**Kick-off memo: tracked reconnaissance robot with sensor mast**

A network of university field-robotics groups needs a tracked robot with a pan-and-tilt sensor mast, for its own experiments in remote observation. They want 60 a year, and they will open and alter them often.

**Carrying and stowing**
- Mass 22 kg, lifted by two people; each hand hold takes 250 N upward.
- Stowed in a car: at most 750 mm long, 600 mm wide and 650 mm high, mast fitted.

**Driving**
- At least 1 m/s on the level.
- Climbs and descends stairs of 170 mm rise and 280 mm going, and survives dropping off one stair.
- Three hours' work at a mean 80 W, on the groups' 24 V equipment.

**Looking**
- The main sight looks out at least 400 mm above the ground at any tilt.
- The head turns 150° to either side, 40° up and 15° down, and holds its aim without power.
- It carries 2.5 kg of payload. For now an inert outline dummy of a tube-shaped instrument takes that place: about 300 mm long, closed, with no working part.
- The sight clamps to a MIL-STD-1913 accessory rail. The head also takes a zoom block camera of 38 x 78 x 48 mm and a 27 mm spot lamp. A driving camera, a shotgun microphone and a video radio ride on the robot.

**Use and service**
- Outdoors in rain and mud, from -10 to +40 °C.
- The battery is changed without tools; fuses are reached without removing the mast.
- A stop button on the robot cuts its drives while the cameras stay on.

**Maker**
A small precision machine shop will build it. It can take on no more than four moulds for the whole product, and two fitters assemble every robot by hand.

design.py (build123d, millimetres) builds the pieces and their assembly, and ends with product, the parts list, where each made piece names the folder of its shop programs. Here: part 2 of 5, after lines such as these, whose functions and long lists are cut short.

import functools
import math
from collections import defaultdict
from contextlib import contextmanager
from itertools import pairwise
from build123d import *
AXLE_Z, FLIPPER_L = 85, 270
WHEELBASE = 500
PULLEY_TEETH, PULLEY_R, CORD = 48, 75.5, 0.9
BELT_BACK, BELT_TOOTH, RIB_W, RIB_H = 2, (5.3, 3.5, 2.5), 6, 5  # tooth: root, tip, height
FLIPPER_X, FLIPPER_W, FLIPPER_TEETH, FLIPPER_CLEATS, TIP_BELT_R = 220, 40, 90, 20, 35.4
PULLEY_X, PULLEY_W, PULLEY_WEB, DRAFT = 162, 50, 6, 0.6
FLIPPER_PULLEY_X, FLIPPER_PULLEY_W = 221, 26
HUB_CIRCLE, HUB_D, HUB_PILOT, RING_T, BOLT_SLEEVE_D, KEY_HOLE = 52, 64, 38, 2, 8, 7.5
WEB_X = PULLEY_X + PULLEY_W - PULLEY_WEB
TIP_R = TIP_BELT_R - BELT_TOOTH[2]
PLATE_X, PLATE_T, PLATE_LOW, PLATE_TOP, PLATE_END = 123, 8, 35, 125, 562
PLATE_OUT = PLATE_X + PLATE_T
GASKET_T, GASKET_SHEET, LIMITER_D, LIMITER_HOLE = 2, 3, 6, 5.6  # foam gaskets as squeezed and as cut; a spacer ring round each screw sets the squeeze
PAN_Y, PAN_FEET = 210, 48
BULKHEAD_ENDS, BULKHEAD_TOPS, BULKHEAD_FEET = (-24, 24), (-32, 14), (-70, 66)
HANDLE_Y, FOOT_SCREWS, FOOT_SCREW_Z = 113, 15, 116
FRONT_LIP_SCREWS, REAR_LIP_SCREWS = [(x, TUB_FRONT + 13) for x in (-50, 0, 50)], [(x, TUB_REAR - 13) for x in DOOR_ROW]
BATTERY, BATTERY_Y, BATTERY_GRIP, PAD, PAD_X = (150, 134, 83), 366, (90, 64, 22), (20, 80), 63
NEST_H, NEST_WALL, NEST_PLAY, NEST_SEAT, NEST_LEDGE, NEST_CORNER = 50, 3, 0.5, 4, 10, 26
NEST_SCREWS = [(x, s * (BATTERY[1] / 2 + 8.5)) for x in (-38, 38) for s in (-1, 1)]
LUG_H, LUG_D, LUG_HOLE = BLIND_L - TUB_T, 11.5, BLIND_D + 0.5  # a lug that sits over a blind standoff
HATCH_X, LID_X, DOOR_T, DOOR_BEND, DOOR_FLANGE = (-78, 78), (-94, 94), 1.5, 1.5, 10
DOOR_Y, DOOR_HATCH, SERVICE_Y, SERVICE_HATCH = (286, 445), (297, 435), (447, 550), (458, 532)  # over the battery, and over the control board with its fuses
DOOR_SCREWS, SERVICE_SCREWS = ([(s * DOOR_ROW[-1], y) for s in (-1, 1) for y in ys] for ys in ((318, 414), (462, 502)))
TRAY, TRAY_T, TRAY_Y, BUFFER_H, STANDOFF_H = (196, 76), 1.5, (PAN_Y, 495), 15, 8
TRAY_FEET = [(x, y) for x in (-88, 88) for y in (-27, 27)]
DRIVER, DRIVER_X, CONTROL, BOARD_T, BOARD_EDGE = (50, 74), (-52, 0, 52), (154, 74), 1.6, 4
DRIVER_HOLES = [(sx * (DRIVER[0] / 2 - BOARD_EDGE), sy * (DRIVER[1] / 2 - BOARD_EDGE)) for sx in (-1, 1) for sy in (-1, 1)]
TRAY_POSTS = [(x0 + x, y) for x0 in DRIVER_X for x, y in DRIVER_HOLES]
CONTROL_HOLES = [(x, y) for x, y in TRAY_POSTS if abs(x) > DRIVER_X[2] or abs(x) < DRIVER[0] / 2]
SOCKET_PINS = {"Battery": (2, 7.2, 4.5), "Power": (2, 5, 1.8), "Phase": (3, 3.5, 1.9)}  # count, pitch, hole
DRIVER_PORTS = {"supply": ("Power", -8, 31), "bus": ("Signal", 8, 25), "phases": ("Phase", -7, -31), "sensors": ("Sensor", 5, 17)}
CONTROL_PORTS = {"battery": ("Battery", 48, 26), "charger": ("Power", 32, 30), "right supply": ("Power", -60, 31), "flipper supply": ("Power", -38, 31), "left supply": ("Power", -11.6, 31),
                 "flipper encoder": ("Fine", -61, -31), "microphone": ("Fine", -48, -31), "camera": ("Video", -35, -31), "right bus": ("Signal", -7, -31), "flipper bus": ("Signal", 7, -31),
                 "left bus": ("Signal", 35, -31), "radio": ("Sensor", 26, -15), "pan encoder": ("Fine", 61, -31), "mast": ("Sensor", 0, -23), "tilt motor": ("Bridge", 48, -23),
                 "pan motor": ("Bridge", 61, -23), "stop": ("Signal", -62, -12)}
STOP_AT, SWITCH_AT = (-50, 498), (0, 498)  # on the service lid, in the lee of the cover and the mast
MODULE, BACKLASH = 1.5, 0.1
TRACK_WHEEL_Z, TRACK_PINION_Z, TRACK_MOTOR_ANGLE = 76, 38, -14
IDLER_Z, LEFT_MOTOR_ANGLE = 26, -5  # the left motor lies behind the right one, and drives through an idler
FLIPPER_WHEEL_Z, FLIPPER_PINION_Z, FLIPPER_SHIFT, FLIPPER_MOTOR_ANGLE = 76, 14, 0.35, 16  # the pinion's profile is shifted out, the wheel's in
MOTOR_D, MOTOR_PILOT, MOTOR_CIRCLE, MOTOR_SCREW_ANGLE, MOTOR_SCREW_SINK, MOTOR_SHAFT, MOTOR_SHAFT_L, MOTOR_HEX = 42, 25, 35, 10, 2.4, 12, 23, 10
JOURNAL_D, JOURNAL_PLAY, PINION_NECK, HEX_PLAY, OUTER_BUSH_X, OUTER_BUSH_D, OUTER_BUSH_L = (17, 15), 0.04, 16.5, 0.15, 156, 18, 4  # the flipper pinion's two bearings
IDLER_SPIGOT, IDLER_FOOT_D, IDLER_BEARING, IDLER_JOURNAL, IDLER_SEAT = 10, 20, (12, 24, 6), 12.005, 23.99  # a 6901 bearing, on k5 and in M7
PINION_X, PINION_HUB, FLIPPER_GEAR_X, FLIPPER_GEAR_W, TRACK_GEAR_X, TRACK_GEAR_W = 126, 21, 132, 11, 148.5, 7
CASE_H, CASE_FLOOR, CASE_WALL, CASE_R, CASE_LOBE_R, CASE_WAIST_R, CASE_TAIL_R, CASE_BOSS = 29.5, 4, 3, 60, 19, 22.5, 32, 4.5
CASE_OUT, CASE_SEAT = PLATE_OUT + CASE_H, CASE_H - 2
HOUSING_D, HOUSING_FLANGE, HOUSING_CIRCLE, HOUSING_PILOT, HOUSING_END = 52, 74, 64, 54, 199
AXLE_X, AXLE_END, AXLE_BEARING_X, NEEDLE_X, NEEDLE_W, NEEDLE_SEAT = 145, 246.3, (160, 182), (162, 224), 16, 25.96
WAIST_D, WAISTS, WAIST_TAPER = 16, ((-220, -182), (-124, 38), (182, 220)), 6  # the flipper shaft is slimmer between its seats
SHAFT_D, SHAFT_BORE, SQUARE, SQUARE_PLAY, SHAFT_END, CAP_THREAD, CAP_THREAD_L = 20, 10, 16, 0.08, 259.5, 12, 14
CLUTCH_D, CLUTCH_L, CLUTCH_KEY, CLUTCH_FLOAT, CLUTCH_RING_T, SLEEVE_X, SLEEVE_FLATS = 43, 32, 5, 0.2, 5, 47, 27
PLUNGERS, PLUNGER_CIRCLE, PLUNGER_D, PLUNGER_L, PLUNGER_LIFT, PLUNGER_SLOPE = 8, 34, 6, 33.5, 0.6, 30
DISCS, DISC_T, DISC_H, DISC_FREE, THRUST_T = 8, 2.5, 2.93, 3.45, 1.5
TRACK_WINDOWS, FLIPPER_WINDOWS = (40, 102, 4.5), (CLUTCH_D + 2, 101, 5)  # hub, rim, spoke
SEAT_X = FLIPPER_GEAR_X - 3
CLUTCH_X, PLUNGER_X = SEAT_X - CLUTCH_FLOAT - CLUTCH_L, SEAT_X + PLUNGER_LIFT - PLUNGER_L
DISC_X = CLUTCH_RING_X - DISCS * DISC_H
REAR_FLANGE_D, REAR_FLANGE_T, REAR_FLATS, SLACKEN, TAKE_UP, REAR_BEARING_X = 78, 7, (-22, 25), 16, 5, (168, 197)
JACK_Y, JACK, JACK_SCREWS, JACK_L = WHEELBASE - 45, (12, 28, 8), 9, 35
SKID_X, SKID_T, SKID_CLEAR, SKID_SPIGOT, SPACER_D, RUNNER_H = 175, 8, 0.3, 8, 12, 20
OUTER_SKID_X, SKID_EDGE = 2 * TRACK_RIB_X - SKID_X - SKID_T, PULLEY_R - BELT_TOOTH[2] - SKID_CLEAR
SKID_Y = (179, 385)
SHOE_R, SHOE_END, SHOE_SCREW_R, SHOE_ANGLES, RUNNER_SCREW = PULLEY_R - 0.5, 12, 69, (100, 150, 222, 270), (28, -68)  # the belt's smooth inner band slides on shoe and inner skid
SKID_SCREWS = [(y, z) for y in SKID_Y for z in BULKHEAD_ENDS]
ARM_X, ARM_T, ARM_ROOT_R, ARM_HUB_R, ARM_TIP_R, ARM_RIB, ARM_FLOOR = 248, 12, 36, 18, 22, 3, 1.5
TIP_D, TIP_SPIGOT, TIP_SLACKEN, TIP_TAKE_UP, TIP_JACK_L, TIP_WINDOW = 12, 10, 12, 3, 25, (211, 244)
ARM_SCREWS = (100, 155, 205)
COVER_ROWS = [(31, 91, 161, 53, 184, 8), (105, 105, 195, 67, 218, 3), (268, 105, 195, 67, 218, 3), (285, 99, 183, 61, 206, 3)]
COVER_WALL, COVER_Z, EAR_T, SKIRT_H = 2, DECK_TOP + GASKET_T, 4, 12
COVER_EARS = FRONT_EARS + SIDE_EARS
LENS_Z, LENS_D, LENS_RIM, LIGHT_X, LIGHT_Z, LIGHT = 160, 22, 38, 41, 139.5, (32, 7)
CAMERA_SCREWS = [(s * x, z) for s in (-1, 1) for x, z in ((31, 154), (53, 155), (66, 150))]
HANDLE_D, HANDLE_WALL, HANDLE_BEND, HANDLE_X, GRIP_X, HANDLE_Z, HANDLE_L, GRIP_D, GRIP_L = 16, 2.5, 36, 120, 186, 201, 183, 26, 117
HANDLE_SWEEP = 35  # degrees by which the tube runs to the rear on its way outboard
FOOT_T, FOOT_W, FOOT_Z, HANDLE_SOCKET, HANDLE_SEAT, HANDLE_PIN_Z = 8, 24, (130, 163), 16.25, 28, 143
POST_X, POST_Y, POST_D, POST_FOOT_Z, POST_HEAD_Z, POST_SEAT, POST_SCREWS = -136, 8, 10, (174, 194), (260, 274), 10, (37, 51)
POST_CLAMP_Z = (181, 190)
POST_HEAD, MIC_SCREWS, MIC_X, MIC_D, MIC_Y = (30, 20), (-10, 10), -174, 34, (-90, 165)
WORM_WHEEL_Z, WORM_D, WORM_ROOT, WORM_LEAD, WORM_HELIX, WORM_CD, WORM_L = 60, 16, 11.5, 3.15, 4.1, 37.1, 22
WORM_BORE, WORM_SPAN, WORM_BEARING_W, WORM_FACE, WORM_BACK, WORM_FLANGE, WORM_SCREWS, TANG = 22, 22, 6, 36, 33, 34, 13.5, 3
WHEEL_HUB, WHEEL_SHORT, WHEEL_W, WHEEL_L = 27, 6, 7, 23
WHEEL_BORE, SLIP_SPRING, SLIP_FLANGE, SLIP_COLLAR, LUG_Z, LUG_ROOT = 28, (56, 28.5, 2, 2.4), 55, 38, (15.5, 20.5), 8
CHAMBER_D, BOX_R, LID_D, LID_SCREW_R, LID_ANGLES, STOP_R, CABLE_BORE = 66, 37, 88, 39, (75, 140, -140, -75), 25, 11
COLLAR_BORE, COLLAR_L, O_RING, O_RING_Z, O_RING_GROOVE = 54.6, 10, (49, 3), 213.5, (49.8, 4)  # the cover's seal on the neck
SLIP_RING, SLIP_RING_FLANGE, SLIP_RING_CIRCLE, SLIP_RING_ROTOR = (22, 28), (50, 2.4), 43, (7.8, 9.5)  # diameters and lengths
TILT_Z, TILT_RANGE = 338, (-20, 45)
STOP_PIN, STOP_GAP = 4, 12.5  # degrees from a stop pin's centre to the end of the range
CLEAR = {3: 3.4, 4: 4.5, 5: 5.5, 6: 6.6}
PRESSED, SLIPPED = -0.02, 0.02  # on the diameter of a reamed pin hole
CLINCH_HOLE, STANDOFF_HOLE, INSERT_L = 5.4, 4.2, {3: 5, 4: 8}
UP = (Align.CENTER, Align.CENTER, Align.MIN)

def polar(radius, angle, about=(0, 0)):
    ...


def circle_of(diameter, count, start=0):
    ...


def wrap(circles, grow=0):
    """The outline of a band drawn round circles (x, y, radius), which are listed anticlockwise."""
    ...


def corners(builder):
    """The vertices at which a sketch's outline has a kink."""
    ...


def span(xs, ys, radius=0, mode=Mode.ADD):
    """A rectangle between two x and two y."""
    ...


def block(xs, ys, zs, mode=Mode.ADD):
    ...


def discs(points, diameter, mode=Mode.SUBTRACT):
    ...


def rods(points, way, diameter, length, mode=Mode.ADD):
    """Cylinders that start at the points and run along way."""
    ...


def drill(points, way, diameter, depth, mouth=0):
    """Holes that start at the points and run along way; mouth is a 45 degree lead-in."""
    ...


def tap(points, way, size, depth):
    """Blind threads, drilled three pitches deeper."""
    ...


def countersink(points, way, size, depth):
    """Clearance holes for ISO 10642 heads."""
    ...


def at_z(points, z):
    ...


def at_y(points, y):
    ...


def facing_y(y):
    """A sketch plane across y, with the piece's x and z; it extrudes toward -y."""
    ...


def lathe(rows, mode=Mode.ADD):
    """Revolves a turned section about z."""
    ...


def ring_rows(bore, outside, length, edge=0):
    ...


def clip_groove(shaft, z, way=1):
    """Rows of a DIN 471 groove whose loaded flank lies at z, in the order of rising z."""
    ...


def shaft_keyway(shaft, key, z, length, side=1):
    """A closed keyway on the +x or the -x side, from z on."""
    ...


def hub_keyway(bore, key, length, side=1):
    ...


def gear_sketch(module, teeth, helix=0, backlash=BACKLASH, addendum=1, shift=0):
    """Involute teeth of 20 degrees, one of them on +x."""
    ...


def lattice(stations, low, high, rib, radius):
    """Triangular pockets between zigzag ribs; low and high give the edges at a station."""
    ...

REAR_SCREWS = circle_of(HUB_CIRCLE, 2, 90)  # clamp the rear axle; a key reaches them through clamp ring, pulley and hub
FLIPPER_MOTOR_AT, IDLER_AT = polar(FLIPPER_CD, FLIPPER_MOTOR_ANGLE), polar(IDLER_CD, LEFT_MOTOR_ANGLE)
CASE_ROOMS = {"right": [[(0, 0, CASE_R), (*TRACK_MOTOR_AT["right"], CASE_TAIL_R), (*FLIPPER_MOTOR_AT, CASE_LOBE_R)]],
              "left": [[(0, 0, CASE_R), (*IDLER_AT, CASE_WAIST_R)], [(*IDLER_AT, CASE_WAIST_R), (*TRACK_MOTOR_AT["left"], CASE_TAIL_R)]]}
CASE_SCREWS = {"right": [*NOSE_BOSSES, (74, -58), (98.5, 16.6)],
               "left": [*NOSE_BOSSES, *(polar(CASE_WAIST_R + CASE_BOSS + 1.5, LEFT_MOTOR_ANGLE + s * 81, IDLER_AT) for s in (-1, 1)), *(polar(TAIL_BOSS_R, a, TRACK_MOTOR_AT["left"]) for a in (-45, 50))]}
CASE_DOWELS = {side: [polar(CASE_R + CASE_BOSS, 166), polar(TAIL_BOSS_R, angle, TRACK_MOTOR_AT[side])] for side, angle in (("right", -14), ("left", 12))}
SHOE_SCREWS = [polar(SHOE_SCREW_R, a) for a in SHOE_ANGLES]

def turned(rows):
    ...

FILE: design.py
def flanged_lid(ys, flanged, screws):
    """A plate whose edges at the y in flanged are bent up, so that they press the gasket without screws."""
    inside = [y + way * (DOOR_T if y in flanged else -DOOR_T) for y, way in zip(ys, (1, -1))]
    with BuildPart() as part:
        with BuildSketch(Plane.YZ):
            for edges, low, radius, mode in ((ys, 0, DOOR_BEND + DOOR_T, Mode.ADD), (inside, DOOR_T, DOOR_BEND, Mode.SUBTRACT)):
                with BuildSketch(mode=mode) as section:
                    span(edges, (low, DOOR_FLANGE))
                    fillet([v for v in section.vertices().group_by(Axis.Y)[0] if any(abs(v.X - y) < 2 * DOOR_T for y in flanged)], radius)
        extrude(amount=LID_X[1], both=True)
        drill(at_z(screws, 0), (0, 0, 1), CLEAR[4], DOOR_T)
    return part.part


def make_battery_door():
    return flanged_lid(DOOR_Y, DOOR_Y, DOOR_SCREWS)


def make_service_lid():
    with BuildPart() as part:
        add(flanged_lid(SERVICE_Y, SERVICE_Y[:1], SERVICE_SCREWS + REAR_LIP_SCREWS))
        fillet(part.edges().filter_by(Axis.Z).group_by(Axis.Y)[-1], 7)
        drill(at_z([STOP_AT], 0), (0, 0, 1), 16.2, DOOR_T)
        drill(at_z([SWITCH_AT], 0), (0, 0, 1), 12.2, DOOR_T)
    return part.part


def hatch_gasket(ys, hatch, screws):
    with BuildPart() as part:
        with BuildSketch():
            span(LID_X, ys, 7)
            span(HATCH_X, hatch, 4, Mode.SUBTRACT)
            discs(screws, LIMITER_HOLE)
        extrude(amount=GASKET_SHEET)
    return part.part


def make_door_gasket():
    return hatch_gasket(DOOR_Y, DOOR_HATCH, DOOR_SCREWS)


def make_service_gasket():
    return hatch_gasket(SERVICE_Y, SERVICE_HATCH, SERVICE_SCREWS + REAR_LIP_SCREWS)


def make_battery_nest():
    """Holds the pack by its four corners, on a ledge that keeps it off the belly."""
    wide, long = (size + 2 * NEST_PLAY for size in BATTERY[:2])
    with BuildPart() as part:
        with BuildSketch():
            RectangleRounded(wide + 2 * NEST_WALL, long + 2 * NEST_WALL, 5 + NEST_WALL)
        extrude(amount=NEST_H)
        with BuildSketch():
            with Locations(*((x, 0) for x, y in NEST_SCREWS if y > 0)):
                SlotCenterToCenter(2 * NEST_SCREWS[-1][1], LUG_D, rotation=90)
        extrude(amount=LUG_H)
        with BuildSketch(Plane.XY.offset(NEST_SEAT)):
            RectangleRounded(wide, long, 5)
        extrude(amount=NEST_H, mode=Mode.SUBTRACT)
        chamfer(part.faces().sort_by(Axis.Z)[-1].inner_wires()[0].edges(), 1.5)
        with BuildSketch():
            RectangleRounded(wide - 2 * NEST_LEDGE, long - 2 * NEST_LEDGE, 8)
        extrude(amount=NEST_SEAT, mode=Mode.SUBTRACT)
        for plane, side in ((Plane.XZ, wide), (Plane.YZ, long)):
            with BuildSketch(plane):
                span((NEST_CORNER - side / 2, side / 2 - NEST_CORNER), (NEST_SEAT + 8, 2 * NEST_H), 14)
            extrude(amount=wide, both=True, mode=Mode.SUBTRACT)
        drill(at_z(NEST_SCREWS, 0), (0, 0, 1), LUG_HOLE, LUG_H, 0.5)
    return part.part


def make_battery_pad():
    """Presses on the battery beside the door's screws."""
    with BuildPart() as part:
        with BuildSketch():
            RectangleRounded(*PAD, 3)
        extrude(amount=GASKET_SHEET)
    return part.part


def make_board_tray():
    with BuildPart() as part:
        with BuildSketch():
            RectangleRounded(*TRAY, 4)
            with Locations(*((x, 0) for x in DRIVER_X)):
                RectangleRounded(32, 50, 6, mode=Mode.SUBTRACT)
            discs(TRAY_FEET, CLEAR[4])
            discs(TRAY_POSTS, STANDOFF_HOLE)
        extrude(amount=TRAY_T)
    return part.part


def pin_holes(kind, x=0, y=0):
    """The places and the size of a power socket's pins."""
    count, pitch, hole = SOCKET_PINS[kind]
    return [(x + pitch * (k - (count - 1) / 2), y) for k in range(count)], hole


def board(size, holes, ports):
    with BuildPart() as part:
        with BuildSketch():
            Rectangle(*size)
            discs(holes, 3.2)
            for port in ports.values():
                if port[0] in SOCKET_PINS:
                    discs(*pin_holes(*port))
        extrude(amount=BOARD_T)
    return part.part


def make_motor_driver_board():
    return board(DRIVER, DRIVER_HOLES, DRIVER_PORTS)


def make_control_board():
    return board(CONTROL, CONTROL_HOLES, CONTROL_PORTS)


# ================================================================ Track drives


def gear_room(side, grow=0):
    with BuildSketch() as room:
        for circles in CASE_ROOMS[side]:
            add(wrap(circles, grow))
    return room.sketch


def gear_case_outline(side, grow=0):
    with BuildSketch() as outline:
        add(gear_room(side, CASE_WALL + grow))
        discs(CASE_SCREWS[side] + CASE_DOWELS[side], 2 * (CASE_BOSS + grow) - 0.4, Mode.ADD)
        fillet(corners(outline), 7 - grow)
    return outline.sketch


def gear_case(side):
    """x runs to the rear and y up from the axle; the open side lies on z = 0."""
    depth, (near, far) = CASE_H - CASE_FLOOR, at_z(CASE_DOWELS[side], 0)
    with BuildPart() as part:
        extrude(gear_case_outline(side), CASE_SEAT)
        rods([(0, 0, CASE_SEAT)], (0, 0, 1), HOUSING_FLANGE + 4, CASE_H - CASE_SEAT)
        extrude(gear_room(side), depth, mode=Mode.SUBTRACT)
        drill([(0, 0, CASE_H)], (0, 0, -1), HOUSING_PILOT, CASE_FLOOR, 0.3)
        countersink(at_z(circle_of(HOUSING_CIRCLE + 2, 6), depth), (0, 0, 1), 4, CASE_FLOOR)
        drill(at_z(CASE_SCREWS[side], 0), (0, 0, 1), CLEAR[4], CASE_H)
        drill([near], (0, 0, 1), 4 + SLIPPED, 7, 0.3)
        drill([near], (0, 0, 1), 3.8, 8.5)
        if side == "left":
            drill([far], (0, 0, 1), 4.1, 7, 0.3)  # this dowel only sets the angle
            mirror(about=Plane.XZ, mode=Mode.REPLACE)
        else:  # a blind seat for the flipper pinion's outer bush, which both dowels hold in line with the inner one
            seat = OUTER_BUSH_X + OUTER_BUSH_L - PLATE_OUT
            rods(at_z([FLIPPER_MOTOR_AT], CASE_SEAT), (0, 0, 1), OUTER_BUSH_D + 8, seat + 1 - CASE_SEAT)
            drill(at_z([FLIPPER_MOTOR_AT], depth), (0, 0, 1), OUTER_BUSH_D, seat - depth)
            drill([far], (0, 0, 1), 4 + SLIPPED, 7, 0.3)
            drill([far], (0, 0, 1), 3.8, 8.5)
    return part.part


def make_gear_case():
    return gear_case("right")


def make_left_gear_case():
    return gear_case("left")


def from_x(start, rows):
    """Rows given at their stations along an axle, moved to the piece's own origin."""
    return [(d, round(x - start, 3), *edge) for d, x, *edge in rows]


HOUSING_X = CASE_OUT - CASE_FLOOR + 0.5
AXLE_HOUSING = from_x(HOUSING_X, [(47, HOUSING_X, 0.5), (HOUSING_PILOT - 0.03, HOUSING_X, 0.4), (HOUSING_PILOT - 0.03, CASE_OUT), (HOUSING_FLANGE, CASE_OUT), (HOUSING_FLANGE, CASE_OUT + 8, 0.5), (HOUSING_D, CASE_OUT + 8),
                                  (HOUSING_D, HOUSING_END, 0.5), (47, HOUSING_END, 0.8), (47, AXLE_BEARING_X[1]), (43, AXLE_BEARING_X[1]), (43, AXLE_BEARING_X[0] + 9), (47, AXLE_BEARING_X[0] + 9)])


def make_axle_housing():
    with BuildPart() as part:
        lathe(AXLE_HOUSING)
        drill(at_z(circle_of(HOUSING_CIRCLE + 2, 6), CASE_OUT - HOUSING_X), (0, 0, 1), 4, 8)
    return part.part


HOLLOW_AXLE = from_x(AXLE_X, [(21, AXLE_X, 0.4), (30, AXLE_X, 0.5), *clip_groove(30, TRACK_GEAR_X, -1), (30, AXLE_BEARING_X[1] + 9), (35, AXLE_BEARING_X[1] + 9, 0.8), (35, WEB_X - 6), (HUB_D, WEB_X - 6, 0.4), (HUB_D, WEB_X, 0.4),
                              (HUB_PILOT, WEB_X), (HUB_PILOT, WEB_X + PULLEY_WEB - 0.5, 0.5), (31, WEB_X + PULLEY_WEB - 0.5), (31, AXLE_END, 0.5), (NEEDLE_SEAT, AXLE_END, 0.5), (NEEDLE_SEAT, NEEDLE_X[0]), (21, NEEDLE_X[0])])
AXLE_KEY_X, FLANGE_SCALLOPS, SCALLOP_D = TRACK_GEAR_X + 0.8, circle_of(HUB_D - 2, 6, 30), 20


def make_hollow_axle():
    with BuildPart() as part:
        lathe(HOLLOW_AXLE)
        shaft_keyway(30, 4, AXLE_KEY_X - AXLE_X, 10)
        drill(at_z(circle_of(HUB_CIRCLE, 6), WEB_X - AXLE_X), (0, 0, -1), 5, 6)
        drill(at_z(FLANGE_SCALLOPS, WEB_X - AXLE_X), (0, 0, -1), SCALLOP_D, 6)
    return part.part


def spoke_windows(hub, rim, spoke):
    """Six windows between straight spokes."""
    with BuildSketch() as sketch:
        Circle(rim / 2)
        Circle(hub / 2, mode=Mode.SUBTRACT)
        with PolarLocations(0, 3, 0, 180):
            Rectangle(rim + 2, spoke, mode=Mode.SUBTRACT)
        fillet(sketch.vertices(), 4.5)
    return sketch.sketch


def tip_d(teeth, shift=0):
    return round(MODULE * (teeth + 2 + 2 * shift), 2)


def gear(rows, teeth, low, high, shift=0, module=MODULE):
    """The turned blank up to the roots, and the teeth between two heights."""
    core = module * (teeth - 3 + 2 * shift)
    lathe([(core if row[0] > core + module else row[0], *row[1:]) for row in rows])
    with BuildSketch(Plane.XY.offset(low), mode=Mode.PRIVATE) as rim:
        add(gear_sketch(module, teeth, shift=shift))
        Circle(core / 2 - 0.3, mode=Mode.SUBTRACT)
    extrude(rim.sketch, high - low)


TRACK_WHEEL_L = AXLE_BEARING_X[0] - TRACK_GEAR_X
TRACK_WHEEL = [(30.02, 0, 0.3), (tip_d(TRACK_WHEEL_Z), 0), (tip_d(TRACK_WHEEL_Z), TRACK_GEAR_W), (37, TRACK_GEAR_W), (37, TRACK_WHEEL_L - 1), (35, TRACK_WHEEL_L), (30.02, TRACK_WHEEL_L, 0.3)]


def make_track_wheel():
    with BuildPart() as part:
        gear(TRACK_WHEEL, TRACK_WHEEL_Z, 0, TRACK_GEAR_W)
        hub_keyway(30, 4, TRACK_WHEEL_L)
        extrude(spoke_windows(*TRACK_WINDOWS), TRACK_GEAR_W, mode=Mode.SUBTRACT)
    return part.part


TRACK_PINION_AT = (TRACK_GEAR_X - PINION_X - 0.5, TRACK_GEAR_X - PINION_X + TRACK_GEAR_W)
TRACK_PINION = [(MOTOR_SHAFT + 0.02, 0, 0.3), (PINION_HUB, 0, 0.5), (PINION_HUB, TRACK_PINION_AT[0]), (tip_d(TRACK_PINION_Z), TRACK_PINION_AT[0]), (tip_d(TRACK_PINION_Z), TRACK_PINION_AT[1]), (MOTOR_SHAFT + 0.02, TRACK_PINION_AT[1], 0.3)]
PINION_SCREW_Z = 13


def make_track_pinion():
    with BuildPart() as part:
        gear(TRACK_PINION, TRACK_PINION_Z, *TRACK_PINION_AT)
        hub_keyway(MOTOR_SHAFT, 4, TRACK_PINION_AT[1])
        drill(at_z(circle_of(35, 6, 30), TRACK_PINION_AT[0]), (0, 0, 1), 13, TRACK_GEAR_W + 1)
        drill([(-PINION_HUB / 2, 0, PINION_SCREW_Z)], (1, 0, 0), 4, PINION_HUB / 2)
    return part.part


IDLER_BEARING_X = TRACK_GEAR_X
IDLER_SHOULDER_X = IDLER_BEARING_X + IDLER_BEARING[2]  # the shoulder stops the gear inboard, and the case's floor outboard
IDLER_GEAR = from_x(TRACK_GEAR_X, [(IDLER_SEAT, TRACK_GEAR_X, 0.3), (tip_d(IDLER_Z), TRACK_GEAR_X), (tip_d(IDLER_Z), TRACK_GEAR_X + TRACK_GEAR_W), (21.5, TRACK_GEAR_X + TRACK_GEAR_W), (21.5, IDLER_SHOULDER_X), (IDLER_SEAT, IDLER_SHOULDER_X)])


def make_idler_gear():
    with BuildPart() as part:
        gear(IDLER_GEAR, IDLER_Z, 0, TRACK_GEAR_W)
    return part.part


IDLER_PIN_X, IDLER_PIN_END = PLATE_X + 0.5, CASE_OUT - CASE_FLOOR - 1
IDLER_PIN = from_x(IDLER_PIN_X, [(0, IDLER_PIN_X), (IDLER_SPIGOT - 0.02, IDLER_PIN_X, 0.4), (IDLER_SPIGOT - 0.02, PLATE_OUT), (IDLER_FOOT_D, PLATE_OUT), (IDLER_FOOT_D, PLATE_OUT + 3), (15, PLATE_OUT + 6),
                                 (15, IDLER_BEARING_X), (IDLER_JOURNAL, IDLER_BEARING_X), (IDLER_JOURNAL, IDLER_PIN_END, 0.4), (0, IDLER_PIN_END)])


def make_idler_pin():
    """Its spigot sits in the left side plate. The idler's bearing is pressed on, and the case's floor stands before it."""
    with BuildPart() as part:
        lathe(IDLER_PIN)
        tap([(0, 0, 0)], (0, 0, 1), 5, 15)
    return part.part


# ================================================================ Flipper drive and flippers

FLIPPER_PINION_AT = (FLIPPER_GEAR_X - PINION_X - 0.8, FLIPPER_GEAR_X - PINION_X + FLIPPER_GEAR_W + 0.5)
FLIPPER_PINION_D, PINION_SHOULDER, PINION_BORE = tip_d(FLIPPER_PINION_Z, FLIPPER_SHIFT), OUTER_BUSH_X - PINION_X - 0.2, MOTOR_HEX + HEX_PLAY
FLIPPER_PINION_L, PINION_JOURNALS = PINION_SHOULDER + OUTER_BUSH_L - 0.2, [d - JOURNAL_PLAY for d in JOURNAL_D]
FLIPPER_PINION = [(MOTOR_HEX, 0, 1.1), (PINION_JOURNALS[0], 0, 0.3), (PINION_JOURNALS[0], FLIPPER_PINION_AT[0]), (FLIPPER_PINION_D, FLIPPER_PINION_AT[0]), (FLIPPER_PINION_D, FLIPPER_PINION_AT[1]), (PINION_NECK, FLIPPER_PINION_AT[1]),
                  (PINION_NECK, PINION_SHOULDER), (PINION_JOURNALS[1], PINION_SHOULDER), (PINION_JOURNALS[1], FLIPPER_PINION_L, 0.3), (MOTOR_HEX, FLIPPER_PINION_L)]


def make_flipper_pinion():
    """Runs in a bush on either side of its teeth. The gearmotor's hexagon has more play in it than the bushes have, and so carries torque only."""
    with BuildPart() as part:
        gear(FLIPPER_PINION, FLIPPER_PINION_Z, *FLIPPER_PINION_AT, FLIPPER_SHIFT)
        with BuildSketch():
            RegularPolygon(PINION_BORE / 2, 6, major_radius=False)
        extrude(amount=FLIPPER_PINION_L, mode=Mode.SUBTRACT)
    return part.part


PINION_BUSH_L = 5.5
PINION_BUSH, OUTER_BUSH = ring_rows(JOURNAL_D[0], MOTOR_PILOT + 0.04, PINION_BUSH_L, 0.3), ring_rows(JOURNAL_D[1], OUTER_BUSH_D + 0.03, OUTER_BUSH_L, 0.3)


def make_pinion_bush():
    """In the side plate; it takes two thirds of the teeth's force."""
    return turned(PINION_BUSH)


def make_outer_bush():
    """In the gear case; it takes the other third."""
    return turned(OUTER_BUSH)


PLUNGER_PLACES = circle_of(PLUNGER_CIRCLE, PLUNGERS, 180 / PLUNGERS)
SEAT_DEPTH = PLUNGER_D / 2 * math.tan(math.radians(PLUNGER_SLOPE))
FLIPPER_WHEEL_AT = (FLIPPER_GEAR_X - SEAT_X, FLIPPER_GEAR_X - SEAT_X + FLIPPER_GEAR_W)
FLIPPER_WHEEL = [(SHAFT_D + 0.04, 0, 0.3), (CLUTCH_D, 0), (CLUTCH_D, FLIPPER_WHEEL_AT[0]), (tip_d(FLIPPER_WHEEL_Z, -FLIPPER_SHIFT), FLIPPER_WHEEL_AT[0]), (tip_d(FLIPPER_WHEEL_Z, -FLIPPER_SHIFT), FLIPPER_WHEEL_AT[1]),
                 (31.5, FLIPPER_WHEEL_AT[1]), (31.5, FLIPPER_WHEEL_AT[1] - THRUST_T), (SHAFT_D + 0.04, FLIPPER_WHEEL_AT[1] - THRUST_T, 0.3)]


def make_flipper_wheel():
    """Runs loose on the shaft; the clutch's plungers stand in the conical seats of its hub."""
    with BuildPart() as part:
        gear(FLIPPER_WHEEL, FLIPPER_WHEEL_Z, *FLIPPER_WHEEL_AT, -FLIPPER_SHIFT)
        extrude(spoke_windows(*FLIPPER_WINDOWS), FLIPPER_WHEEL_AT[1], mode=Mode.SUBTRACT)
        with Locations(*PLUNGER_PLACES):
            Cone(PLUNGER_D / 2, 0, SEAT_DEPTH, align=UP, mode=Mode.SUBTRACT)
    return part.part


CLUTCH_HUB = ring_rows(SHAFT_D + 0.02, CLUTCH_D, CLUTCH_L, 0.3)


def make_clutch_hub():
    """Stays put on two keys. Only the plungers slide, at the radius at which they are loaded, so that friction cannot lock them."""
    with BuildPart() as part:
        lathe(CLUTCH_HUB)
        for side in (-1, 1):
            hub_keyway(SHAFT_D, CLUTCH_KEY, CLUTCH_L, side)
        drill(at_z(PLUNGER_PLACES, 0), (0, 0, 1), PLUNGER_D + SLIPPED, CLUTCH_L)
    return part.part


PLUNGER_FIT = PLUNGER_D - 0.02
PLUNGER = [(0, 0), (PLUNGER_FIT, 0, 0.4), (PLUNGER_FIT, round(PLUNGER_L - PLUNGER_LIFT + SEAT_DEPTH * (1 - PLUNGER_FIT / PLUNGER_D), 3)), (round(PLUNGER_D * (1 - PLUNGER_LIFT / SEAT_DEPTH), 3), PLUNGER_L), (0, PLUNGER_L)]


def make_clutch_plunger():
    return turned(PLUNGER)


CLUTCH_RING = ring_rows(SHAFT_D + 0.2, CLUTCH_D - 2, CLUTCH_RING_T, 0.3)


def make_clutch_ring():
    """Spreads the discs' force over the plungers; it carries no torque."""
    return turned(CLUTCH_RING)


SLEEVE_L, SLEEVE_FLANGE, SLEEVE_THREAD = round(DISC_X - 2.1 - DISCS * (DISC_FREE - DISC_H) - SLEEVE_X, 1), 4, 6.5
CLUTCH_SLEEVE = [(SHAFT_D + 0.1, 0), (30, 0, 0.4), (30, SLEEVE_FLANGE), (22.8, SLEEVE_FLANGE), (22.8, SLEEVE_THREAD), (25, SLEEVE_THREAD), (25, SLEEVE_L, 0.7), (SHAFT_D + 0.1, SLEEVE_L, 0.3)]


def make_clutch_sleeve():
    """A spanner holds its flats while the nut is set."""
    with BuildPart() as part:
        lathe(CLUTCH_SLEEVE)
        for s in (-1, 1):
            block((s * SLEEVE_FLATS / 2, s * SLEEVE_FLATS), (-SHAFT_D, SHAFT_D), (0, SLEEVE_FLANGE), Mode.SUBTRACT)
    return part.part


FLIPPER_SHAFT = [(SHAFT_BORE, -SHAFT_END), (SHAFT_D, -SHAFT_END, 0.8), *clip_groove(20, SLEEVE_X, -1), *clip_groove(20, FLIPPER_GEAR_X + FLIPPER_GEAR_W), (SHAFT_D, SHAFT_END, 0.8), (SHAFT_BORE, SHAFT_END)]
SHAFT_WAISTS = [[(SHAFT_D + 1, low), (WAIST_D, low + WAIST_TAPER), (WAIST_D, high - WAIST_TAPER), (SHAFT_D + 1, high)] for low, high in WAISTS]

def make_flipper_shaft():
    with BuildPart() as part:
        lathe(FLIPPER_SHAFT)
        for rows in SHAFT_WAISTS:
            lathe(rows, Mode.SUBTRACT)
        for s in (-1, 1):
            with BuildSketch(Plane.XY.offset(s * ARM_X)):
                Circle(SHAFT_D)
                Rectangle(SQUARE - SQUARE_PLAY, SQUARE - SQUARE_PLAY, mode=Mode.SUBTRACT)
            extrude(amount=s * ARM_T, mode=Mode.SUBTRACT)
            drill([(0, 0, s * SHAFT_END)], (0, 0, -s), CAP_THREAD, CAP_THREAD_L)  # M12 x 1
            drill([(0, 0, s * SHAFT_END)], (0, 0, -s), CAP_THREAD - 1, CAP_THREAD_L + 3)
            shaft_keyway(SHAFT_D, CLUTCH_KEY, CLUTCH_X, CLUTCH_L, s)
    return part.part


def arm_edge(x):
    return ARM_ROOT_R + (ARM_TIP_R - ARM_ROOT_R) * x / FLIPPER_L


def arm_bay(*stations):
    return lattice(stations, lambda x: ARM_RIB / 2 - arm_edge(x), lambda x: arm_edge(x) - ARM_RIB / 2, ARM_RIB, 4.5)


def make_flipper_arm():
    """x runs from the shaft to the tip; the ribbed side is outboard, and the outer bays are open."""
    with BuildPart() as part:
        extrude(wrap([(0, 0, ARM_ROOT_R), (FLIPPER_L, 0, ARM_TIP_R)]), ARM_T)
        with BuildSketch():
            for a, b in pairwise(ARM_SCREWS):
                add(arm_bay(a + 4, b - 4))
        extrude(amount=ARM_T, mode=Mode.SUBTRACT)
        with BuildSketch(Plane.XY.offset(ARM_T)):
            add(arm_bay(22, 59, ARM_SCREWS[0] - 4))
            for s in (-1, 1):
                span((TIP_WINDOW[1] + 5, FLIPPER_L + 7), (s * 9, s * (ARM_TIP_R - ARM_RIB - 0.5)), 4.5)
            with BuildSketch() as root:
                Circle(ARM_ROOT_R - ARM_RIB)
                Circle(ARM_HUB_R, mode=Mode.SUBTRACT)
                span((ARM_HUB_R / 2, ARM_ROOT_R), (-ARM_ROOT_R, ARM_ROOT_R), mode=Mode.SUBTRACT)
                fillet(corners(root), 4.5)
        extrude(amount=ARM_FLOOR - ARM_T, mode=Mode.SUBTRACT)
        with BuildSketch():
            span(TIP_WINDOW, (ARM_RIB - ARM_TIP_R + 1, ARM_TIP_R - ARM_RIB - 1), 5)  # a spanner turns the jack screw here
            with Locations((FLIPPER_L + (TIP_TAKE_UP - TIP_SLACKEN) / 2, 0)):  # the tip pin slides here to tension the belt
                SlotCenterToCenter(TIP_SLACKEN + TIP_TAKE_UP, TIP_SPIGOT + 0.1)
            RectangleRounded(SQUARE, SQUARE, 2)
            discs([(x, 0) for x in ARM_SCREWS], 4, Mode.ADD)
        extrude(amount=ARM_T, mode=Mode.SUBTRACT)
        drill([(FLIPPER_L + ARM_TIP_R, 0, ARM_T / 2)], (-1, 0, 0), CLEAR[5], ARM_TIP_R)  # lets the tap through to the jack screw's thread
        drill([(FLIPPER_L, 0, ARM_T / 2)], (-1, 0, 0), 5, FLIPPER_L - TIP_WINDOW[1])
    return part.part


ARM_CAP_T, ARM_CAP_STEM = 5, 12
ARM_CAP = [(0, -ARM_CAP_STEM), (CAP_THREAD, -ARM_CAP_STEM, 0.7), (CAP_THREAD, -2), (10.4, -2), (10.4, 0), (32, 0), (32, ARM_CAP_T, 1.5), (0, ARM_CAP_T)]


def make_arm_cap():
    """Screws into the shaft's end; a pin driver turns it."""
    with BuildPart() as part:
        lathe(ARM_CAP)
        drill(at_z(circle_of(22, 4), 0), (0, 0, 1), 4.2, ARM_CAP_T)
    return part.part


def make_flipper_skid():
    """Carries the flipper belt's two runs between its pulleys."""
    loop, inset = [(0, 0, PULLEY_R), (FLIPPER_L, 0, TIP_BELT_R)], SKID_EDGE - PULLEY_R
    with BuildPart() as part:
        with BuildSketch() as outline:
            add(wrap(loop, inset))
            span((60, FLIPPER_L - TIP_SLACKEN - 24), (-PULLEY_R, PULLEY_R), mode=Mode.INTERSECT)
            Circle(PULLEY_R + 4, mode=Mode.SUBTRACT)
            discs([(FLIPPER_L - TIP_SLACKEN, 0)], 2 * TIP_R + 8)
            fillet(corners(outline), 2)
            for a, b in pairwise(ARM_SCREWS):
                with BuildSketch(mode=Mode.SUBTRACT) as window:
                    add(wrap(loop, inset - 10))
                    span((a + 7, b - 7), (-PULLEY_R, PULLEY_R), mode=Mode.INTERSECT)
                    fillet(window.vertices(), 8)
            discs([(x, 0) for x in ARM_SCREWS], CLEAR[4])
        extrude(amount=SKID_T)
    return part.part


TIP_GROOVE, TIP_SEAT = 2 * (TIP_BELT_R - RIB_H - 0.5), 23.91
TIP_IDLER = [(TIP_SEAT, 0, 0.5), (2 * TIP_R, 0, 1), (2 * TIP_R, FLIPPER_PULLEY_W / 2 - 3.5), (TIP_GROOVE, FLIPPER_PULLEY_W / 2 - 3.5), (TIP_GROOVE, FLIPPER_PULLEY_W / 2 + 3.5), (2 * TIP_R, FLIPPER_PULLEY_W / 2 + 3.5),
             (2 * TIP_R, FLIPPER_PULLEY_W, 1), (TIP_SEAT, FLIPPER_PULLEY_W, 0.5), (TIP_SEAT, FLIPPER_PULLEY_W - 9), (21, FLIPPER_PULLEY_W - 9), (21, 9), (TIP_SEAT, 9)]


def make_tip_idler():
    with BuildPart() as part:
        lathe(TIP_IDLER)
        drill(at_z(circle_of(42, 8), 0), (0, 0, 1), 13, FLIPPER_PULLEY_W)
    return part.part


TIP_BEARING_X = (FLIPPER_PULLEY_X + 3, FLIPPER_PULLEY_X + FLIPPER_PULLEY_W - 9)
TIP_PIN_X, TIP_PIN_END = FLIPPER_PULLEY_X, ARM_X + ARM_T - 0.5
TIP_PIN = from_x(TIP_PIN_X, [(0, TIP_PIN_X), (TIP_D, TIP_PIN_X, 0.4), *clip_groove(TIP_D, TIP_BEARING_X[0], -1), (TIP_D, TIP_BEARING_X[1] + 6), (15, TIP_BEARING_X[1] + 6), (15, TIP_BEARING_X[1] + 6.5), (22, TIP_BEARING_X[1] + 6.5), (22, ARM_X),
                             (TIP_SPIGOT, ARM_X), (TIP_SPIGOT, TIP_PIN_END, 0.4), (0, TIP_PIN_END)])


def make_tip_pin():
    with BuildPart() as part:
        lathe(TIP_PIN)
        tap([(0, 0, TIP_PIN[-1][1])], (0, 0, -1), 5, 15)
    return part.part


# ================================================================ Rear axles and skids

REAR_END = REAR_BEARING_X[1] + 12
REAR_AXLE = from_x(PLATE_OUT, [(0, PLATE_OUT), (REAR_FLANGE_D, PLATE_OUT, 0.4), (REAR_FLANGE_D, PLATE_OUT + REAR_FLANGE_T, 0.4), (28, PLATE_OUT + REAR_FLANGE_T), (19.5, REAR_BEARING_X[0] - 4), (19.5, REAR_BEARING_X[0]), (15, REAR_BEARING_X[0]),
                               *clip_groove(15, REAR_BEARING_X[1] + 9), (15, REAR_END, 0.5), (0, REAR_END)])


def make_rear_axle():
    """x runs to the rear; the jack screw pushes on the front flat."""
    with BuildPart() as part:
        lathe(REAR_AXLE)
        with BuildSketch():
            for x in REAR_FLATS:
                span((x, math.copysign(REAR_FLANGE_D, x)), (-REAR_FLANGE_D, REAR_FLANGE_D))
            with Locations(*((x + (SLACKEN - TAKE_UP) / 2, y) for x, y in REAR_SCREWS)):
                SlotCenterToCenter(SLACKEN + TAKE_UP, CLEAR[6])
        extrude(amount=REAR_FLANGE_T, mode=Mode.SUBTRACT)
    return part.part


REAR_HUB_X, REAR_HUB_T, REAR_SEAT = REAR_BEARING_X[0] - 1, 8, 31.98
REAR_HUB = from_x(REAR_HUB_X, [(REAR_SEAT, REAR_HUB_X, 0.5), (39, REAR_HUB_X, 0.5), (39, WEB_X - REAR_HUB_T), (HUB_D, WEB_X - REAR_HUB_T, 0.4), (HUB_D, WEB_X, 0.4), (HUB_PILOT, WEB_X), (HUB_PILOT, WEB_X + PULLEY_WEB - 0.5, 0.5), (REAR_SEAT, WEB_X + PULLEY_WEB - 0.5, 0.5),
                               (REAR_SEAT, REAR_BEARING_X[1]), (28, REAR_BEARING_X[1]), (28, REAR_BEARING_X[0] + 9), (REAR_SEAT, REAR_BEARING_X[0] + 9)])


def make_rear_hub():
    with BuildPart() as part:
        lathe(REAR_HUB)
        drill(at_z(circle_of(HUB_CIRCLE, 6), WEB_X - REAR_HUB_X), (0, 0, -1), 5, REAR_HUB_T)
        drill(at_z(FLANGE_SCALLOPS, WEB_X - REAR_HUB_X), (0, 0, -1), SCALLOP_D, REAR_HUB_T)  # a key passes two of them
    return part.part


def make_jack_block():
    with BuildPart() as part:
        with BuildSketch():
            RectangleRounded(*JACK[:2], 2)
            discs([(0, s * JACK_SCREWS) for s in (-1, 1)], CLEAR[4])
        extrude(amount=JACK[2])
        drill([(-JACK[0] / 2, 0, JACK[2] / 2)], (1, 0, 0), 5, JACK[0])
    return part.part


def skid_holes(points, diameter):
    """The rear ones are slots, for the sheet grows with heat."""
    discs([p for p in points if p[0] == SKID_Y[0]], diameter + SKID_CLEAR)
    with Locations(*(p for p in points if p[0] == SKID_Y[1])):
        SlotCenterToCenter(4, diameter + SKID_CLEAR, mode=Mode.SUBTRACT)


def clear_pulleys():
    discs([(0, 0)], 2 * PULLEY_R + 8)
    discs([(WHEELBASE - SLACKEN, 0)], 2 * PULLEY_R + 3)


def make_track_skid():
    """Carries the main belt's two runs, inboard of the guide rib; slanted slots let its lower edge give."""
    with BuildPart() as part:
        with BuildSketch() as outline:
            span((60, WHEELBASE - SLACKEN - 52), (-SKID_EDGE, SKID_EDGE))
            clear_pulleys()
            fillet(corners(outline), 5)
            with Locations(*((88 + 18 * k, 18 - SKID_EDGE) for k in range(19))):
                SlotOverall(28, 10, rotation=-55, mode=Mode.SUBTRACT)
            add(lattice((187, 234, 281, 329, 376), lambda x: 33 - SKID_EDGE, lambda x: SKID_EDGE - 6, 5, 5), mode=Mode.SUBTRACT)
            for ys in ((86, 137), (143, 169)):  # a key reaches the handle's screws through the first
                span(ys, (-37, SKID_EDGE - 8.5), 7, Mode.SUBTRACT)
            skid_holes(SKID_SCREWS, SKID_SPIGOT)
        extrude(amount=SKID_T)
    return part.part


def make_outer_skid():
    """Carries the lower run outboard of the guide rib, which runs between it and the track skid."""
    top = RUNNER_H - SKID_EDGE
    with BuildPart() as part:
        with BuildSketch() as outline:
            span((62, WHEELBASE - SLACKEN - 60), (-SKID_EDGE, top), 5)
            with Locations(*((y, (top + BULKHEAD_ENDS[1]) / 2) for y in SKID_Y)):
                SlotCenterToCenter(BULKHEAD_ENDS[1] - top, SKID_SPIGOT + 10, rotation=90)
            Polygon((SKID_Y[0] / 2, top), (SKID_Y[0], top), (SKID_Y[0], BULKHEAD_ENDS[0]), align=None)  # gusset for the front end
            fillet(corners(outline), 14)
            skid_holes(SKID_SCREWS, SKID_SPIGOT)
        extrude(amount=SKID_T)
    return part.part


def make_nose_shoe():
    """Lies round the gear case over its whole depth, and carries the belt's inner band beside the front pulley."""
    with BuildPart() as part:
        with BuildSketch() as outline:
            Circle(SHOE_R)
            span((0, SHOE_R), (-SHOE_R, SHOE_R), mode=Mode.SUBTRACT)
            span((0, SHOE_END), (-SHOE_R, 0))
            add(gear_case_outline("right", SKID_CLEAR), mode=Mode.SUBTRACT)
            fillet(corners(outline), 4)
            discs(SHOE_SCREWS, CLEAR[4] + SKID_CLEAR)
        extrude(amount=CASE_SEAT)
    return part.part


def make_inner_skid():
    """Lies on the side plate, and carries the belt's inner edge along the lower run, from the shoe to the rear pulley."""
    top, eyes = RUNNER_H - SHOE_R, [(y, BULKHEAD_ENDS[0]) for y in SKID_Y]
    with BuildPart() as part:
        with BuildSketch() as outline:
            span((SHOE_END + 2, WHEELBASE - SLACKEN - 58), (-SHOE_R, top))
            with Locations(*((y, (top + z) / 2) for y, z in eyes)):
                SlotCenterToCenter(BULKHEAD_ENDS[0] - top, SPACER_D + 10, rotation=90)
            fillet([v for v in corners(outline) if v.X > SKID_Y[0] / 2], 9)
            add(gear_case_outline("right", SKID_CLEAR), mode=Mode.SUBTRACT)
            fillet(corners(outline), 2)
            skid_holes(eyes, SPACER_D)
            with Locations(RUNNER_SCREW):
                SlotCenterToCenter(2.5, CLEAR[4], mode=Mode.SUBTRACT)
        extrude(amount=SKID_T)
    return part.part


SPACER_COLLAR_X, SPACER_END = PLATE_OUT + SKID_T + 0.1, OUTER_SKID_X + SKID_T
SKID_SPACER = from_x(PLATE_OUT, [(CLEAR[5], PLATE_OUT), (SPACER_D, PLATE_OUT, 0.3), (SPACER_D, SPACER_COLLAR_X), (SPACER_D + 4, SPACER_COLLAR_X), (SPACER_D + 4, SPACER_COLLAR_X + 2), (SPACER_D - 1, SPACER_COLLAR_X + 2),
                                 (SPACER_D - 1, SKID_X), (SKID_SPIGOT, SKID_X), (SKID_SPIGOT, SPACER_END, 0.2), (CLEAR[5], SPACER_END)])


def make_skid_spacer():
    """It goes through all three skids, so that the screw clamps metal."""
    return turned(SKID_SPACER)


# ================================================================ Cover, handles, microphone post


def cover_body(wall):
    """The faceted hood; with a wall, the room inside it."""
    low = COVER_Z - wall
    with BuildPart() as part:
        for k, (y, half, shoulder, top_half, top, tuck) in enumerate(COVER_ROWS):
            end = {0: wall, len(COVER_ROWS) - 1: -wall}.get(k, 0)
            drop = 0.8 * wall if k in (1, 2) else 0.5 * wall
            side = [(half - wall - tuck * (1 + 1.3 * wall / SKIRT_H), low), (half - wall, COVER_Z + SKIRT_H + 0.3 * wall), (half - wall, shoulder - drop - 0.1 * wall), (top_half - wall * 0.4, top - drop - 0.463 * wall)]
            with BuildSketch(facing_y(y + end)):
                Polygon(*side, *((-x, z) for x, z in reversed(side)), align=None)
        loft(ruled=True)
    return part.part


@functools.cache
def cover():
    front, roof, inward = COVER_ROWS[0][0], COVER_ROWS[1][4], (0, 1, 0)
    with BuildPart() as part:
        add(cover_body(0))
        for z, half, y in ((188, 35, 46), (213, 21, 60)):  # hood over the camera
            with BuildSketch(Plane.XY.offset(z)):
                span((-half, half), (y, COVER_ROWS[1][0]))
        loft(ruled=True)
        with BuildSketch(Plane.XY.offset(COVER_Z)):
            for x, y in COVER_EARS:
                with Locations((x - math.copysign(6, x), y)):
                    SlotCenterToCenter(12, 12)
        extrude(amount=EAR_T)
        rods([(0, front, LENS_Z)], (0, -1, 0), LENS_RIM, 3)
        with BuildSketch(facing_y(front)):
            with Locations((-LIGHT_X, LIGHT_Z), (LIGHT_X, LIGHT_Z)):
                RectangleRounded(LIGHT[0] + 4, LIGHT[1] + 4, 3)
        extrude(amount=1)
        add(cover_body(COVER_WALL), mode=Mode.SUBTRACT)
        drill([(0, front - 3, LENS_Z)], inward, LENS_D + 0.5, 8, 3)
        with BuildSketch(facing_y(front + 5)):
            with Locations((-LIGHT_X, LIGHT_Z), (LIGHT_X, LIGHT_Z)):
                RectangleRounded(LIGHT[0] + 0.6, LIGHT[1] + 0.6, 1.8)
        extrude(amount=7, mode=Mode.SUBTRACT)
        drill(at_y(CAMERA_SCREWS, front), inward, CLEAR[3], 5)
        drill(at_z(COVER_EARS, COVER_Z), (0, 0, 1), CLEAR[4], EAR_T)
        rods([(0, PAN_Y, roof - COLLAR_L)], (0, 0, 1), COLLAR_BORE + 5, COLLAR_L - 1)
        drill([(0, PAN_Y, roof - COLLAR_L)], (0, 0, 1), COLLAR_BORE, COLLAR_L, 1.2)
    return part.part


COVER_SEAM, COVER_LAP = COVER_ROWS[1][0], 6


def make_cover_nose():
    """The cover is longer than the printer's bed: its nose is glued into the hood with a lap, and the seam is filled."""
    with BuildPart() as lap:
        for ys, wall in (((COVER_SEAM - COVER_LAP, COVER_SEAM), COVER_WALL - 0.5), ((COVER_SEAM, COVER_SEAM + COVER_LAP), COVER_WALL + 0.15)):
            with BuildPart():
                add(cover_body(wall))
                block((-PLATE_OUT, PLATE_OUT), ys, (COVER_Z + 1, TILT_Z), Mode.INTERSECT)
        add(cover_body(2 * COVER_WALL), mode=Mode.SUBTRACT)
    with BuildPart() as part:
        add(cover())
        split(bisect_by=facing_y(COVER_SEAM), keep=Keep.TOP)
        add(lap.part)
    return part.part


def make_cover_hood():
    with BuildPart() as part:
        add(cover())
        split(bisect_by=facing_y(COVER_SEAM), keep=Keep.BOTTOM)
    return part.part


def make_cover_gasket():
    side = [(half - tuck, y) for y, half, *_, tuck in COVER_ROWS]
    with BuildPart() as part:
        with BuildSketch():
            with BuildSketch() as rim:
                Polygon(*side, *((-x, y) for x, y in reversed(side)), align=None)
            add(offset(rim.sketch, -5, kind=Kind.INTERSECTION, mode=Mode.PRIVATE), mode=Mode.SUBTRACT)
            for x, y in COVER_EARS:
                with Locations((x - math.copysign(6, x), y)):
                    SlotCenterToCenter(12, 12)
            discs(COVER_EARS, LIMITER_HOLE)
        extrude(amount=GASKET_SHEET)
    return part.part


HANDLE_FOOT_Z = FOOT_Z[1] - HANDLE_SEAT
HANDLE_RISE, HANDLE_REACH = HANDLE_Z - HANDLE_FOOT_Z, GRIP_X - HANDLE_X
HANDLE_KNEE = HANDLE_REACH * math.tan(math.radians(HANDLE_SWEEP))


def handle(s):
    """The leg stands on z = 0; the tube rises, turns outboard to side s and then to the rear."""
    with BuildPart() as part:
        with BuildLine() as path:
            FilletPolyline((0, 0, 0), (0, 0, HANDLE_RISE), (s * HANDLE_REACH, HANDLE_KNEE, HANDLE_RISE), (s * HANDLE_REACH, HANDLE_L, HANDLE_RISE), radius=HANDLE_BEND)
        with BuildSketch():
            Circle(HANDLE_D / 2)
            Circle(HANDLE_D / 2 - HANDLE_WALL, mode=Mode.SUBTRACT)
        sweep(path=path.wire())
        drill([(0, -HANDLE_D / 2, HANDLE_PIN_Z - HANDLE_FOOT_Z)], (0, 1, 0), 4.1, HANDLE_D)
    return part.part


def make_right_handle():
    return handle(1)


def make_left_handle():
    return handle(-1)


def make_handle_grip():
    return turned(ring_rows(HANDLE_D, GRIP_D, GRIP_L))


def make_handle_foot():
    """A socket over the deck's edge, on a flange that lies against the side plate. The handle's leg stands on the z axis; z is the robot's."""
    face, half = PLATE_OUT - HANDLE_X, FOOT_W / 2
    with BuildPart() as part:
        with BuildSketch(Plane.YZ.offset(face)):
            side = [(FOOT_SCREWS + 6, FOOT_SCREW_Z - 6), (FOOT_SCREWS + 6, FOOT_SCREW_Z + 6), (half, FOOT_Z[0] + 4), (half, FOOT_Z[0] + 16)]
            Polygon(*side, *((-y, z) for y, z in reversed(side)), align=None)
            fillet(vertices().group_by(Axis.Y)[0] + vertices().group_by(Axis.Y)[1], 5)
            fillet(vertices().group_by(Axis.Y)[-2], 8)
            discs([(s * FOOT_SCREWS, FOOT_SCREW_Z) for s in (-1, 1)], CLEAR[6])
        extrude(amount=FOOT_T)
        with BuildSketch(Plane.YZ.offset(-face)):
            span((-half, half), FOOT_Z, 2)
        extrude(amount=2 * face)
        drill([(0, 0, FOOT_Z[1])], (0, 0, -1), HANDLE_SOCKET, HANDLE_SEAT, 0.5)
        drill([(0, -half, HANDLE_PIN_Z)], (0, 1, 0), 4 + PRESSED, FOOT_W)
    return part.part


POST_FOOT_W, POST_LEG_T = 20, 6


def make_post_foot():
    """Reaches from the side plate's inner face out over the belt. x is the robot's, from the post; y is up, from the axle."""
    face, (low, top) = -PLATE_X - POST_X, (z - AXLE_Z for z in POST_FOOT_Z)
    with BuildPart() as part:
        with BuildSketch() as outline:
            span((face, face + POST_LEG_T), (POST_SCREWS[0] - 6, low + 4))
            span((-9, face + POST_LEG_T), (low, top))
            fillet([v for v in corners(outline) if v.Y > low - 1], 4.5)
        extrude(amount=POST_FOOT_W / 2, both=True)
        drill([(face, z, 0) for z in POST_SCREWS], (1, 0, 0), CLEAR[4], POST_LEG_T)
        drill([(0, top, 0)], (0, -1, 0), POST_D + 0.1, top - low - 4)
        drill([(0, z - AXLE_Z, 0) for z in POST_CLAMP_Z], (-1, 0, 0), 4, 9)
    return part.part


POST_L = POST_HEAD_Z[0] + POST_SEAT - POST_FOOT_Z[0] - 4
POST = [(0, 0), (POST_D, 0, 0.5), (POST_D, POST_L, 0.5), (0, POST_L)]


def make_post():
    return turned(POST)


def make_post_head():
    high = POST_HEAD_Z[1] - POST_HEAD_Z[0]
    with BuildPart() as part:
        with BuildSketch():
            RectangleRounded(*POST_HEAD, 3)
            discs([(x, 0) for x in MIC_SCREWS], 4)
        extrude(amount=high)
        drill([(0, 0, 0)], (0, 0, 1), POST_D + 0.1, POST_SEAT, 0.4)
        drill([(0, POST_HEAD[1] / 2, POST_SEAT / 2)], (0, -1, 0), 4, POST_HEAD[1] / 2)
    return part.part


# ================================================================ Worm drives

WORM_END, WORM_NECK, WORM_BACKLASH = WORM_SPAN + WORM_BEARING_W, 11.9, 0.03
WORM_TAIL = WORM_END + 6
WORM = [(0, -WORM_END), (10, -WORM_END, 0.5), (10, -WORM_SPAN), (WORM_NECK, -WORM_SPAN), (WORM_NECK, -WORM_L / 2 - 5), (WORM_ROOT - 0.1, -WORM_L / 2 - 5), (WORM_ROOT - 0.1, -WORM_L / 2), (WORM_D, -WORM_L / 2),
        (WORM_D, WORM_L / 2), (WORM_ROOT - 0.1, WORM_L / 2), (WORM_ROOT - 0.1, WORM_L / 2 + 5), (WORM_NECK, WORM_L / 2 + 5), (WORM_NECK, WORM_SPAN), (10, WORM_SPAN), (10, WORM_TAIL, 0.5), (0, WORM_TAIL)]
WORM_TIP_W = 0.7  # width of the groove's floor


def make_worm():
    """Single start, right hand; a groove crosses +x at z = 0. The motor's tang lies in the slot."""
    low, high = WORM_ROOT / 2, WORM_D / 2 + 0.3
    half = WORM_TIP_W / 2 + (high - low) * math.tan(math.radians(20))
    with BuildPart(mode=Mode.PRIVATE) as groove:
        with BuildLine() as turn:
            Helix(WORM_LEAD, WORM_LEAD, low)
        with BuildSketch(Plane.XZ):
            Polygon((low, -WORM_TIP_W / 2), (high, -half), (high, half), (low, WORM_TIP_W / 2), align=None)
        sweep(path=turn.wire(), is_frenet=True)
    with BuildPart() as part:
        lathe(WORM)
        for k in range(-4, 4):
            with Locations((0, 0, k * WORM_LEAD)):
                add(groove.part, mode=Mode.SUBTRACT)
        block((-TANG / 2 - 0.05, TANG / 2 + 0.05), (-6, 6), (WORM_TAIL - 5, WORM_TAIL), Mode.SUBTRACT)
    return part.part


SLIP_CLIP_Z, SLIP_FACE_Z = WHEEL_SHORT - SLIP_SPRING[3], WHEEL_SHORT + WHEEL_W
SLIP_HUB = [(SHAFT_D + 0.02, 0, 0.3), (WHEEL_BORE, 0, 0.6), *clip_groove(WHEEL_BORE, SLIP_CLIP_Z, -1), (WHEEL_BORE, SLIP_FACE_Z), (SLIP_FLANGE, SLIP_FACE_Z), (SLIP_FLANGE, LUG_Z[1]),
            (WHEEL_HUB, LUG_Z[1]), (WHEEL_HUB, WHEEL_L, 0.3), (SHAFT_D + 0.02, WHEEL_L, 0.3)]


def slip_hub_lug():
    """The collar and the lug that meets the stop pins."""
    with BuildSketch() as sketch:
        Circle(SLIP_COLLAR / 2)
        add(wrap([(-STOP_R, 0, STOP_PIN / 2), (3 - SLIP_COLLAR / 2, 0, LUG_ROOT / 2)]))
        fillet(corners(sketch), 3)
    return sketch.sketch


def make_slip_hub():
    """Keyed to the pan or tilt shaft; the worm wheel is clamped against its flange."""
    with BuildPart() as part:
        lathe(SLIP_HUB)
        with BuildSketch(Plane.XY.offset(LUG_Z[0])):
            Circle(SLIP_FLANGE)
            add(slip_hub_lug(), mode=Mode.SUBTRACT)
        extrude(amount=LUG_Z[1] - LUG_Z[0], mode=Mode.SUBTRACT)
        hub_keyway(SHAFT_D, 4, WHEEL_L)
    return part.part


LID_SCREWS = [polar(LID_SCREW_R, a) for a in LID_ANGLES]


def worm_box_outline(motor_side):
    """Round the wheel's chamber, with the worm's barrel on +x."""
    with BuildSketch() as sketch:
        Circle(BOX_R)
        span((-BOX_R, LID_SCREWS[0][0]), (-BOX_R, BOX_R), mode=Mode.INTERSECT)
        span((LID_SCREWS[0][0], WORM_CD + WORM_FLANGE / 2), (motor_side * WORM_FACE, -motor_side * WORM_BACK))
        with Locations(*(Location(p, angle + 180) for p, angle in zip(LID_SCREWS, LID_ANGLES))):
            Circle(5)
        for vertex in corners(sketch):
            if vertex.X < WORM_CD:
                fillet(sketch.vertices().sort_by_distance(vertex)[0], 6.5)
    return sketch.sketch


def worm_box_seats(z, motor_side):
    """The worm's bore and the motor's threads, at height z."""
    start, way = (WORM_CD, motor_side * WORM_FACE, z), (0, -motor_side, 0)
    drill([start], way, WORM_BORE, WORM_FACE + WORM_END, 0.4)
    drill([start], way, 17, WORM_FACE + WORM_END + 1.5)
    tap([(WORM_CD + a * WORM_SCREWS, start[1], z + b * WORM_SCREWS) for a in (-1, 1) for b in (-1, 1)], way, 3, 7.5)


# ================================================================ Pan

PAN_EARS = [(x, s * PAN_FEET) for x in BULKHEAD_TOPS for s in (-1, 1)]
PAN_READER_ANGLE, PAN_LEAD_AT, SLIP_RING_SCREWS = 180, polar(28.5, 125), circle_of(SLIP_RING_CIRCLE, 3, 60)
